**Kick-off: a wafer cassette for baking and wet cleaning**

Process labs and pilot lines need a rack that carries 25 silicon wafers, 100 mm across, through ovens, baths and robot tools without rehandling. Their present carriers sag in the oven and damp ultrasonic cleaning. This is a premium product: a lost batch costs the user far more than the rack. We expect to sell 300 a year.

**Use**
- Bakes at up to 550 °C in air or nitrogen, and baths of deionised water and isopropanol with ultrasound. Liquid must drain out unaided.
- ISO class 3 cleanrooms. Static charge must drain to the bench.
- It stands on its feet with the wafers upright, or on one end with the wafers level for a robot.
- A wafer (0.525 mm thick, 9.5 g) lifts straight out with under 0.5 N, also after a bake.
- An empty cassette turns over onto a full one to take all 25 wafers at once. Any two must locate within 0.4 mm and part freely.
- A hand may grip the cool cassette across its sides with 100 N.

**Fixed interfaces (SEMI E1 and the users' platforms)**
- Slot pitch 4.76 ±0.05 mm; facing slot bottoms 101 to 103.5 mm apart, each 1.5 to 1.9 mm wide and flaring.
- First slot's middle 14.53 ±0.13 mm from the end contact plane; length 143 ±0.5 mm.
- The platform's ribs locate a round H-bar, 6 mm across, centred 54.5 mm above the feet.

**Limits**
- Baths allow 140 mm of width and 130 mm of height.
- Empty mass at most 0.9 kg.
- A damaged slot must be repairable with hand tools.

The maker is a precision machining shop. There is no money for dies or moulds, and one fitter assembles with hand tools.

**Design reasoning**

## What the oven, the bath and the robot ask

The wafers weigh little: 25 × 9.5 g is 0.24 kg. The hard loads are a 100 N grip and 550 °C. The hard sizes are the slots and their distance from the end contact plane.

Heat settles the material first. Fluoropolymers give out near 260 °C and aluminium has lost most of its strength at 500 °C. Quartz bears the heat but chips when gripped or knocked. Titanium would be lighter, but costs more, and steel can meet the mass limit. I choose 316 stainless steel for every made piece. It stands the baths, conducts charge and needs no coating.

## An open frame instead of two walls

Two slotted side walls are the obvious layout. At 124 × 109 × 12 mm each they weigh 2.6 kg solid, and about 1.8 kg after slotting, twice the limit. They would also screen the wafers from the bath.

So the sides become six slotted combs, three a side: at the mouth, near the wafers' widest point, and below. Four 5 mm rods complete the frame, two at the lower corners and two as feet. All ten pieces are 124 mm long and butt between two end plates 3 mm thick, so one length lines up every slot. The bottom stays open for 38.5 mm between the lower combs. The frame with its fittings comes to about 0.76 kg.

Welding would save screws but pull the frame out of square, and a dented comb would scrap the rack. Screws let the fitter change one comb.

## Combs that are mostly gap

Each comb is 25 × 12 mm. Slots 8.25 mm deep come in from the front and a pocket 10 mm deep from the back, so the slots break through and liquid passes between the teeth. What carries load behind the slots is two strips, each 2.5 mm wide and 3.75 mm deep.

A 100 N grip at mid-length of a middle comb gives 100 × 124 ÷ 4 = 3,100 N·mm with free ends, or half that with fixed ends. Over about 11 mm³, after the bevels, that is 140 to 280 MPa. Annealed 316 yields near 205 MPa, so the combs are cut from cold-drawn bar. A comb cut from one 2.5 mm plate in the same depth would have half the section and twice the stress. With free ends the comb bends by about 1 mm, less than the 1.25 mm between rim and slot bottom.

Facing slot bottoms are 102.5 mm apart. Each slot closes from 2.5 mm to 1.63 mm at 8° between its flanks, and its R0.8 corners make the bottom almost round. The teeth have R1 tips, and the upright combs have 0.6 mm bevels at both ends of each slot to lead the wafer in.

## A seat that cannot pinch a cooling wafer

From 20 to 550 °C the steel grows about 0.95 % and the silicon 0.19 %. Heating therefore loosens everything; the risk is a wafer wedged as the steel shrinks back.

The wafer rests in a vee formed by the two lower combs, inclined at 43°. It could touch their upper walls, about 57° from plumb, but that vee locks at a friction of tan 33° = 0.65, which dry surfaces may reach. I let it touch only the lower walls, 31° from plumb, where locking takes tan 59° = 1.66. The slot bottoms lean 12° from the comb's face to lie along the rim there, and the upper walls stay about 0.4 mm clear. Each side carries 0.093 N ÷ (2 × cos 31°) = 0.054 N per wafer.

## The end that the robot measures from

The first slot must sit 14.53 mm from the contact plane. Screwed-on rails would add a joint to that distance, so two rails are milled in one piece with the H-bar plate. For the rails only two sizes remain: 9.65 mm from the plate's inner face to the rail tops, and 4.88 mm from the comb's end to its first slot.

The H-bar, 6 mm across, is screwed between the rails with 0.08 mm of end play and lies 0.35 mm below the contact plane. This plate has no crossbar; the cover plate has one.

The rails reach only 76.5 mm above the feet, and the centre of mass is at about 59 mm. Standing on them alone, the loaded rack would tip toward its mouth at 9.8 N × 17.5 ÷ 143 = 1.2 N at the top. The side flanges therefore end in the same plane, which raises this to 9.8 × 50 ÷ 143 = 3.4 N.

Toward its feet the rails, which begin 32.5 mm up, would let it tip at 9.8 × 26.5 ÷ 143 = 1.8 N. The tie between the plate's legs therefore carries two pads of 5 × 4 mm, flush with its lower edge 8.5 mm up and milled to the contact plane with the rails. They raise this force to 9.8 × 50.5 ÷ 143 = 3.5 N, at the price of more milling.

## Turning one cassette over onto another

Each flange is a flat C, 5 mm thick, that wraps a top comb and both end posts. Its top is flush with the combs. Both flanges have the same two holes of 3.5 mm, and one carries pins with 3.2 mm noses. Turned over about its length, a second cassette offers holes to the first one's pins, and pins to its holes. Alike flanges need one program and one spare, its span between the ears finished to the measured frame.

A pressed pin could swell the thin ear, which has 0.75 mm of steel beside the hole. The pin has a sunk collar above and a hollow tail that is rolled over below.

## Screws for an oven

Thread locker burns, so preload alone holds the 42 bought A4 screws, all M2 × 6: 34 countersunk and 8 socket cap. Screws and frame grow alike. No thread is a closed pocket: those in the comb ends run into the pockets, those in the rods and H-bar meet a 1.5 mm cross hole, and the cap screws are bored through.

## Making 300 a year

- **Cover plate:** laser-cut blank, skimmed equally on both faces, because the flanges span its thickness; edges then milled.
- **H-bar plate:** cut from 12 mm plate, roughed round the rails and pads, stress relieved, then finished.
- **Combs and flanges:** milled from flat bar. Combs need round pocket corners, and both flanks of a slot come from one cut.
- **Rods, H-bar and pins:** turned. Rods and H-bar keep a stock diameter.

## Order of assembly

Screw the H-bar between its rails, then, in a squaring fixture, the combs and rods loosely to that plate. Add the cover plate and tighten crosswise, holding each rod by a pin in its cross hole. Roll the transfer pins into one flange. Fit both flanges, tightening the H-bar end first, then the cover end, then the sides.

## Check against the brief

- **25 wafers of 100 mm:** met.
- **Slots:** met as drawn, at 4.76 mm pitch, 102.5 mm apart and 1.63 mm wide. Pitch is to be measured on first pieces.
- **First slot, 14.53 mm:** met as drawn; each cassette is to be gauged.
- **Length, 143 ±0.5 mm:** met, 143.3 mm.
- **H-bar:** met, 6 mm across at 54.5 mm.
- **Standing on its feet or on one end:** met on a level surface; on end, 3.4 N at the top tips it, on its feet 9.8 × 33.5 ÷ 109 = 3.0 N. The pads' clearance from the platform's ribs is to be checked.
- **Width and height:** met, 123 mm over the flanges and 113.5 mm over the pins.
- **Empty mass:** met, 0.76 kg.
- **Lift under 0.5 N:** met cold, since the wafer weighs 0.093 N and has play in every slot; to be tested after a bake.
- **Transfer:** 0.3 mm of play as drawn; whether any two mate within 0.4 mm is to be worked out from the tolerances on pin and hole places, then tested with the passage of all 25 wafers.
- **100 N grip:** met only if the cold-drawn bar yields at 350 MPa or more, a quarter above the highest stress, also after bakes at 550 °C, which can soften it; this is to be certified on baked samples. The combs see up to 280 MPa, the rods 3,100 ÷ 12.3 = 250 MPa, the flanges 100 × 130 ÷ 4 ÷ 35 = 93 MPa, and the tie between the H-bar plate's legs 50 × 92.5 ÷ 60.5 = 76 MPa. The notch at the slots' R0.8 corners is not in these sums; its effect under repeated grips is to be worked out before release. Combs or rods that fall short must be thicker.
- **550 °C:** the steel bears it, as the wafers stress each lower comb by only 25 × 0.054 × 124 ÷ 8 ÷ 11 = 1.9 MPa. Long stays may relax the screws, sensitise the 316 and bow the cold-drawn combs; to be tested. The remedies are retightening, 316L and stress relief before finishing.
- **Baths and draining:** the material stands the baths and the threads are vented; how well the joints drain, how freely ultrasound passes and whether the screws stay tight in it are to be tested.
- **Static charge:** met on a conducting bench, through metal alone.
- **ISO class 3:** to be tested.
- **Repair:** met as drawn before a bake, with hand tools and one comb at a time. That takes out 4 of the plates' 32 screws, after the flange if it is a top comb, and the other 28 keep the frame square. How well a spare slides in between the plates is to be tried, and whether baked screws still undo; if they gall, they need a plating that bears 550 °C.
- **Cost:** not costed.

design.py (build123d, millimetres) builds the pieces and their assembly, and ends with product, the parts list, where each made piece names the folder of its shop programs. Its other words: bodies: what moves as one, the first standing still; joins: how the copies of a body hold; joints: a tree, each at 0 in the pose drawn; stops: copies that meet at the end of a range; order: each copy with the way it comes from, and how far; show: about six seconds of the product at work; set: formed after fitting; comes_out: pulls right out; prop: only held or worked on; carries: the load of its use; yearly: how many are made in a year; spec: the ratings, loads, sizes and flows of such a product.

FILE: design.py
"""Stainless steel cassette for 25 wafers of 100 mm: six combs and four rods screwed between two end plates."""
from math import cos, radians, sin, sqrt, tan

from build123d import *


# Wafers, SEMI M1
WAFER_D, WAFER_T, WAFER_FLAT, WAFER_EDGE_R = 100, 0.525, 32.5, 0.25

# Slots, SEMI E1
SLOTS, PITCH = 25, 4.76
FIRST_SLOT = 14.53  # from the contact face at the H-bar end
ROOT_SPAN = 102.5  # between facing slot bottoms
SLOT_ANGLE = 8
MOUTH_W = 2.5  # between the teeth, in front of the flanks, which close to 1.6 at the bottom
TIP_R, ROOT_R = 1, 0.8
LEAD_IN = 0.6  # bevel round both ends of each upright slot

# Frame, without the flanges
WIDTH, HEIGHT = 110, 109
INSIDE_L = 124  # between the plates: the length of every comb and rod

# Combs
COMB_W, COMB_T = 25, 12
POCKET_L, POCKET_W, POCKET_DEPTH = 118, 20, 10
POCKET_R, FLOOR_R = 2.2, 1
EDGE_BREAK = 0.2
MIDDLE_Z = 61
LOWER_Y, LOWER_Z, LOWER_TILT = 32.5, 24.5, 43
REST_ANGLE = 12  # a lower comb's slot bottoms fall toward its middle, along the wafer's rim
COMB_SCREW_PITCH = 10

# End plates and rods
PLATE_T, SLOPE = 3, 45
TIE_BOTTOM, TIE_TOP = 8.5, 19.5
CROSSBAR_BOTTOM, CROSSBAR_TOP = 71.5, 81
WINDOW_R, LEG_R = 4, 5
ROD_D, FOOT_Y = 5, 33.5
RAIL_W, RAIL_L, RAIL_R = 3, 44, 2  # contact rails
PAD_X, PAD_W, PAD_H = 23, 5, 4  # contact pads, on the tie's lower edge
HBAR_D, HBAR_X, HBAR_Z, HBAR_PLAY = 6, 68.3, 54.5, 0.04
VENT_D, VENT_AT = 1.5, 6.2  # drains a rod's tapped hole, and takes a pin that holds the rod against the key

# Flanges and transfer pins
FLANGE_W, FLANGE_T = 6.5, 5
EAR_L = 11
EAR_LEAD = 0.5  # chamfer that starts an ear over its post
CLIP_L, CLIP_W = 7.5, 4.5
SIDE_SCREW_X, END_SCREW_Y = 60.2, 48
PIN_X, PIN_Y, PIN_HOLE_D = 67.5, 54, 3.5
PIN_D, PIN_H, PIN_TIP_R, PIN_COLLAR_D = 3.2, 4.5, 1, 4
PIN_SHANK_D, RIVET_D, RIVET_H = 3.48, 4.4, 0.35
TAIL_BORE_D, TAIL_BORE_IN = 2.7, 0.3  # a hollow tail rolls over without swelling the shank

# Screws M2 x 6: countersunk ISO 14581 in the plates, vented socket cap ISO 4762 in the flanges.
# No thread locker bears the oven; screws and frame are of one alloy and grow alike.
SCREW_D, SCREW_PITCH, SCREW_L, CLEAR_D = 2, 0.4, 6, 2.4
HEAD_D, SUNK_HEAD_H, CAP_HEAD_H = 3.8, 1.2, 2
STAR_D, STAR_DEPTH, HEX_AF, HEX_DEPTH = 1.75, 0.6, 1.5, 1
SINK_D, SINK_RIM = 4, 0.2
BORE_D, BORE_DEPTH = 4.2, 3.3
TAP_DEPTH, DRILL_DEPTH, SCREW_VENT_D = 5, 7, 0.6

# Worked out
COS, TAN = cos(radians(SLOPE)), tan(radians(SLOPE))
CORE_D = SCREW_D - SCREW_PITCH
OUTER_Y = WIDTH / 2
INNER_Y = OUTER_Y - COMB_T
COMB_Y = OUTER_Y - COMB_T / 2
SLOT_X = [(n - (SLOTS - 1) / 2) * PITCH for n in range(SLOTS)]
SLOT_DEPTH = ROOT_SPAN / 2 - INNER_Y
ROOT_OUT = SLOT_DEPTH - COMB_T / 2  # of a slot's bottom, from the comb's middle
FLANK_L = SLOT_DEPTH - (COMB_T - POCKET_DEPTH)
ROOT_W = MOUTH_W - 2 * FLANK_L * tan(radians(SLOT_ANGLE / 2))
WALL_Y = (COMB_W + POCKET_W) / 4  # the middle of a pocket's long wall
FACE_X = INSIDE_L / 2 + PLATE_T
CONTACT_X = SLOT_X[-1] + FIRST_SLOT  # on its H-bar end the cassette stands on both rails, both pads and both flanges' ends
RAIL_TOP = CONTACT_X - INSIDE_L / 2  # over the plate's inner face
FLANGE_L, HBAR_L = 2 * CONTACT_X, 2 * (INNER_Y - HBAR_PLAY)
EAR_T = CONTACT_X - FACE_X
FLANGE_Z = HEIGHT - FLANGE_T / 2
LEG_Y = FOOT_Y + ROD_D / 2
PIN_TAIL = RIVET_H * (RIVET_D**2 - TAIL_BORE_D**2) / (PIN_SHANK_D**2 - TAIL_BORE_D**2)  # the length that is rolled over


def slope_z(y, out):
    """Height at y of an end plate's outer (out = 1) or inner (out = -1) sloping edge."""
    return LOWER_Z + (y - LOWER_Y) * TAN - out * COMB_T / 2 / COS


# A wafer's rim is tangent to the slot bottom in the middle of each lower comb's lower wall, and clears the upper wall.
# So flat a vee cannot pinch it as the steel cools.
REST = Vector(LOWER_Y, LOWER_Z) + Vector(-WALL_Y, -ROOT_OUT).rotate(Axis.Z, LOWER_TILT)
REST_SLOPE = radians(LOWER_TILT - REST_ANGLE)
WAFER_Z = REST.Y + (WAFER_D / 2 - REST.X * sin(REST_SLOPE)) / cos(REST_SLOPE)

# Places on one side: combs (y, z, tilt from level), rods and screws (y, z)
COMBS = [(COMB_Y, HEIGHT - COMB_W / 2, 90), (COMB_Y, MIDDLE_Z, 90), (LOWER_Y, LOWER_Z, LOWER_TILT)]
RODS = [(OUTER_Y - ROD_D / 2, slope_z(OUTER_Y, 1) + ROD_D / 2 * tan(radians(45 - SLOPE / 2))), (FOOT_Y, ROD_D / 2)]
SIDE_HOLES = [(y + s * cos(radians(a)), z + s * sin(radians(a)))
              for y, z, a in COMBS for s in (COMB_SCREW_PITCH / 2, -COMB_SCREW_PITCH / 2)] + RODS
PLATE_HOLES = SIDE_HOLES + [(-y, z) for y, z in reversed(SIDE_HOLES)]
PLATE_TAPS = [(s * END_SCREW_Y, FLANGE_Z) for s in (-1, 1)]
TOP_COMB_TAPS = [(s * SIDE_SCREW_X, (COMB_W - FLANGE_T) / 2) for s in (-1, 1)]
PIN_HOLES = [(s * PIN_X, PIN_Y - OUTER_Y) for s in (-1, 1)]

# Mouths of the cross holes, each in its own piece
COMB_ENDS = [Plane((s * INSIDE_L / 2, t * COMB_SCREW_PITCH / 2, 0), z_dir=(s, 0, 0)) for s in (-1, 1) for t in (-1, 1)]
RAIL_HOLES = [Plane((s * (INNER_Y + RAIL_W), HBAR_Z, HBAR_X - INSIDE_L / 2), z_dir=(s, 0, 0)) for s in (-1, 1)]
FLANGE_BORES = [Plane((s * SIDE_SCREW_X, FLANGE_W, 0), z_dir=(0, 1, 0)) for s in (-1, 1)]
FLANGE_BORES += [Plane((s * CONTACT_X, END_SCREW_Y - OUTER_Y, 0), z_dir=(s, 0, 0)) for s in (-1, 1)]


def rod_vents(diameter, length):
    return [Plane((diameter / 2, 0, s * (length / 2 - VENT_AT)), z_dir=(1, 0, 0)) for s in (-1, 1)]


def at_heights(sketch, *heights):
    """A sketch's corners at these heights."""
    return [v for v in sketch.vertices() if any(abs(v.Y - h) < 1e-4 for h in heights)]


def plate_profile(crossbar):
    """Posts, slopes, tie and legs of an end plate, flush with the combs and rods."""
    knee, hip, inner_knee = slope_z(OUTER_Y, 1), slope_z(LEG_Y, 1), slope_z(INNER_Y, -1)
    with BuildSketch() as profile:
        Polygon((0, TIE_BOTTOM), (LEG_Y - ROD_D, TIE_BOTTOM), (LEG_Y - ROD_D, ROD_D / 2), (LEG_Y, ROD_D / 2),
                (LEG_Y, hip), (OUTER_Y, knee), (OUTER_Y, HEIGHT), (0, HEIGHT), align=None)
        mirror(about=Plane.YZ)
        fillet(at_heights(profile, TIE_BOTTOM, hip), LEG_R)
        fillet(at_heights(profile, knee), ROD_D / 2)
        with Locations((-FOOT_Y, ROD_D / 2), (FOOT_Y, ROD_D / 2)):
            Circle(ROD_D / 2)
        with BuildSketch(mode=Mode.SUBTRACT) as opening:
            Polygon((0, TIE_TOP), (INNER_Y - (inner_knee - TIE_TOP) / TAN, TIE_TOP), (INNER_Y, inner_knee),
                    (INNER_Y, HEIGHT), (0, HEIGHT), align=None)
            mirror(about=Plane.YZ)
            if crossbar:
                with Locations((0, CROSSBAR_BOTTOM)):
                    Rectangle(WIDTH, CROSSBAR_TOP - CROSSBAR_BOTTOM, align=(Align.CENTER, Align.MIN), mode=Mode.SUBTRACT)
            fillet(at_heights(opening, TIE_TOP, inner_knee, CROSSBAR_BOTTOM, CROSSBAR_TOP), WINDOW_R)
    return profile.sketch


def slot_profile():
    """One slot, its bottom at the origin."""
    with BuildSketch() as slot:
        Polygon((0, 0), (ROOT_W / 2, 0), (MOUTH_W / 2, FLANK_L), (MOUTH_W / 2, COMB_T), (0, COMB_T), align=None)
        mirror(about=Plane.YZ)
        fillet(at_heights(slot, 0), ROOT_R)
    return slot.sketch


def plate_holes():
    """Countersunk holes for the combs and rods, tapped holes for the flanges."""
    with Locations(Pos(Z=PLATE_T - SINK_RIM)), Locations(*PLATE_HOLES):
        CounterSinkHole(CLEAR_D / 2, SINK_D / 2, PLATE_T, 90)
    with Locations(*PLATE_TAPS):
        Hole(SCREW_D / 2)


def blind_thread():
    """A tapped hole, and the core hole that runs on under it."""
    Hole(SCREW_D / 2, TAP_DEPTH)
    Hole(CORE_D / 2, DRILL_DEPTH)


def make_cover_plate():
    with BuildPart() as plate:
        extrude(plate_profile(crossbar=True), PLATE_T, dir=(0, 0, 1))
        chamfer(plate.edges().group_by(Axis.Z)[-1], EDGE_BREAK)
        plate_holes()
    return plate.part


def make_hbar_plate():
    with BuildPart() as plate:
        extrude(plate_profile(crossbar=False), PLATE_T, dir=(0, 0, 1))
        # The rails' tops are the SEMI E1 contact face
        with BuildSketch(Plane.XZ.offset(-HBAR_Z)):
            with Locations((INNER_Y, PLATE_T)):
                Rectangle(RAIL_W, RAIL_TOP - PLATE_T, align=Align.MIN)
                Rectangle(RAIL_W + RAIL_R, RAIL_R, align=Align.MIN)
                with Locations((RAIL_W + RAIL_R, RAIL_R)):
                    Circle(RAIL_R, mode=Mode.SUBTRACT)
            mirror(about=Plane.YZ)
        extrude(amount=RAIL_L / 2, both=True)
        # Pads in the same plane keep the cassette from tipping toward its feet
        with BuildSketch(Plane.XY.offset(PLATE_T)):
            with Locations((-PAD_X, TIE_BOTTOM), (PAD_X, TIE_BOTTOM)):
                Rectangle(PAD_W, PAD_H, align=(Align.CENTER, Align.MIN))
        extrude(amount=RAIL_TOP - PLATE_T)
        plate_holes()
        with Locations(*RAIL_HOLES):
            CounterSinkHole(CLEAR_D / 2, SINK_D / 2 + SINK_RIM, RAIL_W, 90)
    return plate.part


def make_comb(rest_angle=0, lead_in=LEAD_IN):
    """Slotted from the front and pocketed from the back (+z), so that liquid and gas pass between the teeth."""
    slot = slot_profile()
    with BuildPart() as comb:
        Box(INSIDE_L, COMB_W / 2, COMB_T, align=(Align.CENTER, Align.MIN, Align.CENTER))
        with BuildSketch(Location((0, WALL_Y, ROOT_OUT), (-90 - rest_angle, 0, 0))):
            with GridLocations(PITCH, 0, SLOTS, 1):
                add(slot)
        extrude(amount=COMB_W, both=True, mode=Mode.SUBTRACT)
        fillet(comb.edges().filter_by(Axis.Y).group_by(Axis.Z)[0].sort_by(Axis.X)[1:-1], TIP_R)
        if lead_in:
            side = comb.faces().sort_by(Axis.Y)[-1]
            chamfer(side.edges().sort_by(SortBy.LENGTH)[:-3], lead_in)  # all but the back and the ends
        mirror(about=Plane.XZ)
        with BuildPart(mode=Mode.SUBTRACT) as pocket:
            with BuildSketch(Plane.XY.offset(COMB_T / 2)):
                RectangleRounded(POCKET_L, POCKET_W, POCKET_R)
            extrude(amount=-POCKET_DEPTH)
            fillet(pocket.edges().group_by(Axis.Z)[0], FLOOR_R)
        chamfer(comb.faces().sort_by(Axis.Z)[-1].inner_wires()[0].edges(), EDGE_BREAK)
        with Locations(*COMB_ENDS):  # tapped through into the pocket, which vents them
            Hole(SCREW_D / 2, (INSIDE_L - POCKET_L) / 2)
    return comb.part


def make_top_comb():
    with BuildPart() as comb:
        add(make_comb())
        with Locations(Pos(Z=COMB_T / 2)), Locations(*TOP_COMB_TAPS):
            blind_thread()
    return comb.part


def make_lower_comb():
    """Alike either way round. Wafers enter it over the rounded tips."""
    return make_comb(REST_ANGLE, lead_in=0)


def make_rod(diameter=ROD_D, length=INSIDE_L):
    with BuildPart() as rod:
        Cylinder(diameter / 2, length)
        chamfer(rod.edges().filter_by(GeomType.CIRCLE), EDGE_BREAK)
        with Locations(*rod.faces().filter_by(GeomType.PLANE)):
            blind_thread()
        for vent in rod_vents(diameter, length):
            with BuildSketch(vent):
                Circle(VENT_D / 2)
            extrude(amount=-diameter / 2, mode=Mode.SUBTRACT)
    return rod.part


def make_hbar():
    return make_rod(HBAR_D, HBAR_L)


def make_flange():
    """Seats on a top comb's back at y = 0. Both ears bear on the posts: their span is finished to the measured frame."""
    with BuildPart() as flange:
        with BuildSketch():
            Polygon((0, -EAR_L), (CONTACT_X, -EAR_L), (CONTACT_X, FLANGE_W - CLIP_W), (CONTACT_X - CLIP_L, FLANGE_W),
                    (0, FLANGE_W), align=None)
            mirror(about=Plane.YZ)
        extrude(amount=FLANGE_T / 2, both=True)
        chamfer(flange.edges().group_by(Axis.Z)[-1], EDGE_BREAK)
        with BuildSketch():
            Polygon((0, -EAR_L), (FACE_X + EAR_LEAD, -EAR_L), (FACE_X, EAR_LEAD - EAR_L), (FACE_X, 0), (0, 0), align=None)
            mirror(about=Plane.YZ)
        extrude(amount=FLANGE_T, both=True, mode=Mode.SUBTRACT)
        with Locations(Pos(Z=FLANGE_T / 2)), Locations(*PIN_HOLES):
            CounterSinkHole(PIN_HOLE_D / 2, PIN_COLLAR_D / 2, FLANGE_T, 90)
        with Locations(*FLANGE_BORES):
            CounterBoreHole(CLEAR_D / 2, BORE_D / 2, BORE_DEPTH, EAR_T)
    return flange.part


def make_pin(riveted=True):
    """Held between a sunk collar and its rolled tail; the nose enters a second cassette's hole with 0.3 of play."""
    shank, collar = PIN_SHANK_D / 2, PIN_COLLAR_D / 2
    tail, end = (RIVET_D / 2, -FLANGE_T - RIVET_H) if riveted else (shank, -FLANGE_T - PIN_TAIL)
    with BuildPart() as pin:
        with BuildSketch(Plane.XZ) as half:
            Polygon((0, -FLANGE_T), (shank, -FLANGE_T), (shank, shank - collar), (collar, 0),
                    (PIN_D / 2, 0), (PIN_D / 2, PIN_H), (0, PIN_H), align=None)
            fillet(half.vertices().group_by(Axis.Y)[-1].sort_by(Axis.X)[-1], PIN_TIP_R)
            with Locations((0, end)):
                Rectangle(tail, -FLANGE_T - end, align=Align.MIN)
                Rectangle(TAIL_BORE_D / 2, TAIL_BORE_IN - FLANGE_T - end, align=Align.MIN, mode=Mode.SUBTRACT)
        revolve(axis=Axis.Z)
    return pin.part


def make_sunk_screw():
    with BuildPart() as screw:
        with BuildSketch(Plane.XZ):
            Polygon((0, 0), (0, -SCREW_L), (SCREW_D / 2, -SCREW_L), (SCREW_D / 2, -SUNK_HEAD_H),
                    (HEAD_D / 2, (HEAD_D - SCREW_D) / 2 - SUNK_HEAD_H), (HEAD_D / 2, 0), align=None)
        revolve(axis=Axis.Z)
        with BuildSketch():  # hexalobular socket T6
            for angle in (0, 60, 120):
                SlotOverall(STAR_D, STAR_D / 3, rotation=angle)
        extrude(amount=-STAR_DEPTH, mode=Mode.SUBTRACT)
    return screw.part


def make_cap_screw():
    with BuildPart() as screw:
        Cylinder(HEAD_D / 2, CAP_HEAD_H, align=(Align.CENTER, Align.CENTER, Align.MIN))
        Cylinder(SCREW_D / 2, SCREW_L, align=(Align.CENTER, Align.CENTER, Align.MAX))
        with BuildSketch(Plane.XY.offset(CAP_HEAD_H)):
            RegularPolygon(HEX_AF / 2, 6, major_radius=False)
        extrude(amount=-HEX_DEPTH, mode=Mode.SUBTRACT)
        Hole(SCREW_VENT_D / 2)
    return screw.part


def make_wafer():
    with BuildPart() as wafer:
        with BuildSketch(Plane.YZ):
            Circle(WAFER_D / 2)
            with Locations((0, sqrt(WAFER_D**2 - WAFER_FLAT**2) / 2)):
                Rectangle(WAFER_D, WAFER_D, align=(Align.CENTER, Align.MIN), mode=Mode.SUBTRACT)
        extrude(amount=WAFER_T / 2, both=True)
        fillet(wafer.faces().filter_by(Axis.X).edges(), WAFER_EDGE_R)
    return wafer.part


SIDES = [Rot(Z=180), Rot(Z=0)]
COVER_END = Location(Plane.YZ.offset(INSIDE_L / 2))
HBAR_END = Rot(Z=180) * COVER_END
COMB_PLACES = [side * Location((0, y, z), (tilt - 180, 0, 180)) for y, z, tilt in COMBS for side in SIDES]
ROD_PLACES = [side * Location((0, y, z), (0, 90, -45)) for y, z in RODS for side in SIDES]  # vents inward and down
FLANGE_PLACES = [side * Pos(0, OUTER_Y, FLANGE_Z) for side in SIDES]
SUNK_PLACES = [end * Pos(y, z, PLATE_T) for end in (HBAR_END, COVER_END) for y, z in PLATE_HOLES]
SUNK_PLACES += [HBAR_END * Location(hole) for hole in RAIL_HOLES]
CAP_PLACES = [place * Location(bore.offset(-BORE_DEPTH)) for place in FLANGE_PLACES for bore in FLANGE_BORES]

if __name__ == "__main__":
    top_comb, comb, lower_comb = make_top_comb(), make_comb(), make_lower_comb()
    rod, flange, pin = make_rod(), make_flange(), make_pin()
    sunk_screw, cap_screw, wafer = make_sunk_screw(), make_cap_screw(), make_wafer()
    assembly = Compound(children=[
        HBAR_END * make_hbar_plate(),  # H-bar plate-1
        COVER_END * make_cover_plate(),  # Cover plate-1
        Location((-HBAR_X, 0, HBAR_Z), (90, 0, -90)) * make_hbar(),  # H-bar-1
        *[place * top_comb for place in COMB_PLACES[:2]],  # Top comb
        *[place * comb for place in COMB_PLACES[2:4]],  # Comb
        *[place * lower_comb for place in COMB_PLACES[4:]],  # Lower comb
        *[place * rod for place in ROD_PLACES],  # Rod
        *[place * flange for place in FLANGE_PLACES],  # Flange
        *[Location((x, PIN_Y, HEIGHT)) * pin for x in (-PIN_X, PIN_X)],  # Transfer pin
        *[place * sunk_screw for place in SUNK_PLACES],  # Countersunk screw
        *[place * cap_screw for place in CAP_PLACES],  # Cap screw
        *[Location((x, 0, WAFER_Z)) * wafer for x in SLOT_X],  # Wafer
    ])


def copies(name, first, last):
    return [f"{name}-{n}" for n in range(first, last + 1)]


STEEL = {"material": "stainless steel 316", "finish": "stainless steel"}
LIFT = 105  # takes a wafer clear of the mouth
PICKED = (25, 13)

product = {
    "name": "Stainless steel wafer cassette, 25 slots for 100 mm wafers",
    "yearly": 300,
    "pieces": {
        "H-bar plate": {"folder": "hbar_plate", **STEEL},
        "Cover plate": {"folder": "cover_plate", **STEEL},
        "H-bar": {"folder": "hbar", **STEEL},
        "Top comb": {"folder": "top_comb", **STEEL},
        "Comb": {"folder": "comb", **STEEL},
        "Lower comb": {"folder": "lower_comb", **STEEL},
        "Rod": {"folder": "rod", **STEEL},
        "Flange": {"folder": "flange", **STEEL},
        "Transfer pin": {"folder": "pin", **STEEL, "set": True},
        "Countersunk screw": {
            "bought": "ISO14581 M2x6 A4 hexalobular countersunk screw", **STEEL, "grams": 0.17,
            "threads": [{"male": True, "d": SCREW_D, "pitch": SCREW_PITCH, "from": [0, 0, -SUNK_HEAD_H], "to": [0, 0, -SCREW_L]}]},
        "Cap screw": {
            "bought": "vented socket cap screw M2x6 A4, to ISO 4762", **STEEL, "grams": 0.3,
            "threads": [{"male": True, "d": SCREW_D, "pitch": SCREW_PITCH, "from": [0, 0, 0], "to": [0, 0, -SCREW_L]}]},
        "Wafer": {"bought": "silicon wafer 100 mm, SEMI M1", "material": "silicon", "finish": "blackened steel", "grams": 9.5, "prop": True},
    },
    "bodies": {"frame": [], **{f"wafer {n}": [f"Wafer-{n}"] for n in PICKED}},
    "joins": [[name, "Flange-2", "stake"] for name in copies("Transfer pin", 1, 2)]
    + [[f"Wafer-{n}", lower, "rests"] for n in range(1, SLOTS + 1) if n not in PICKED for lower in copies("Lower comb", 1, 2)],
    "joints": [{"name": f"lift {n}", "type": "slide", "on": "frame", "moves": f"wafer {n}", "at": [SLOT_X[n - 1], 0, WAFER_Z],
                "axis": [0, 0, 1], "range": [0, LIFT], "comes_out": True} for n in PICKED],
    "stops": [{"joint": f"lift {n}", "at": 0, "between": [f"Wafer-{n}", "Lower comb-1"]} for n in PICKED],
    "order": [
        {"put": ["H-bar plate-1"]},
        {"put": ["H-bar-1"], "from": [-1, 0, 0], "travel": 15},
        {"put": ["Countersunk screw-33"], "from": [0, 1, 0], "travel": 20},
        {"put": ["Countersunk screw-34"], "from": [0, -1, 0], "travel": 20},
        # A squaring fixture holds the combs and rods until both plates are screwed tight
        {"put": copies("Top comb", 1, 2) + copies("Comb", 1, 2) + copies("Lower comb", 1, 2) + copies("Rod", 1, 4),
         "from": [1, 0, 0], "travel": 15},
        {"put": copies("Countersunk screw", 1, 16), "from": [-1, 0, 0], "travel": 15},
        {"put": ["Cover plate-1"], "from": [1, 0, 0], "travel": 15},
        {"put": copies("Countersunk screw", 17, 32), "from": [1, 0, 0], "travel": 15},
        {"put": ["Flange-1"], "from": [0, -1, 0], "travel": 20},
        {"group": "pin flange", "steps": [
            {"put": ["Flange-2"]},
            {"put": copies("Transfer pin", 1, 2), "from": [0, 0, 1], "travel": 10}]},
        {"put": ["@pin flange"], "from": [0, 1, 0], "travel": 20},
        {"put": ["Cap screw-4", "Cap screw-7"], "from": [-1, 0, 0], "travel": 15},  # first, to seat the ears that it stands on
        {"put": ["Cap screw-3", "Cap screw-8"], "from": [1, 0, 0], "travel": 15},
        {"put": copies("Cap screw", 1, 2), "from": [0, -1, 0], "travel": 15},
        {"put": copies("Cap screw", 5, 6), "from": [0, 1, 0], "travel": 15},
        {"put": copies("Wafer", 1, SLOTS), "from": [0, 0, 1], "travel": LIFT},
    ],
    "show": [{"move": {f"lift {n}": height}, "seconds": 1.5} for n in PICKED for height in (LIFT, 0)],
    "carries": [{"on": copies("Lower comb", 1, 2), "newtons": 2.4}],
    "spec": {
        "wafer": WAFER_D, "range_c": [20, 550], "size": [FLANGE_L, WIDTH + 2 * FLANGE_W, HEIGHT + PIN_H], "grams": 760,  # without wafers
        "loads": [{"on": "Flange-1", "newtons": 100, "way": [0, 1, 0]},  # a hand's grip
                  {"on": "Comb-1", "newtons": 100, "way": [0, 1, 0]}],
        "meets": ["hot air", "N2", "deionised water", "isopropanol"],
        "mates": [["Comb-1", "wafer slots 100", [0, 0, WAFER_Z], [1, 0, 0]],  # the seated wafers' axis, in the middle slot
                  ["Top comb-1", "wafer slots 100"], ["Wafer-25", "wafer 100"],
                  ["H-bar plate-1", "SEMI E1 H-bar end"], ["Flange-1", "transfer holes"], ["Flange-2", "transfer pins"]],
    },
}
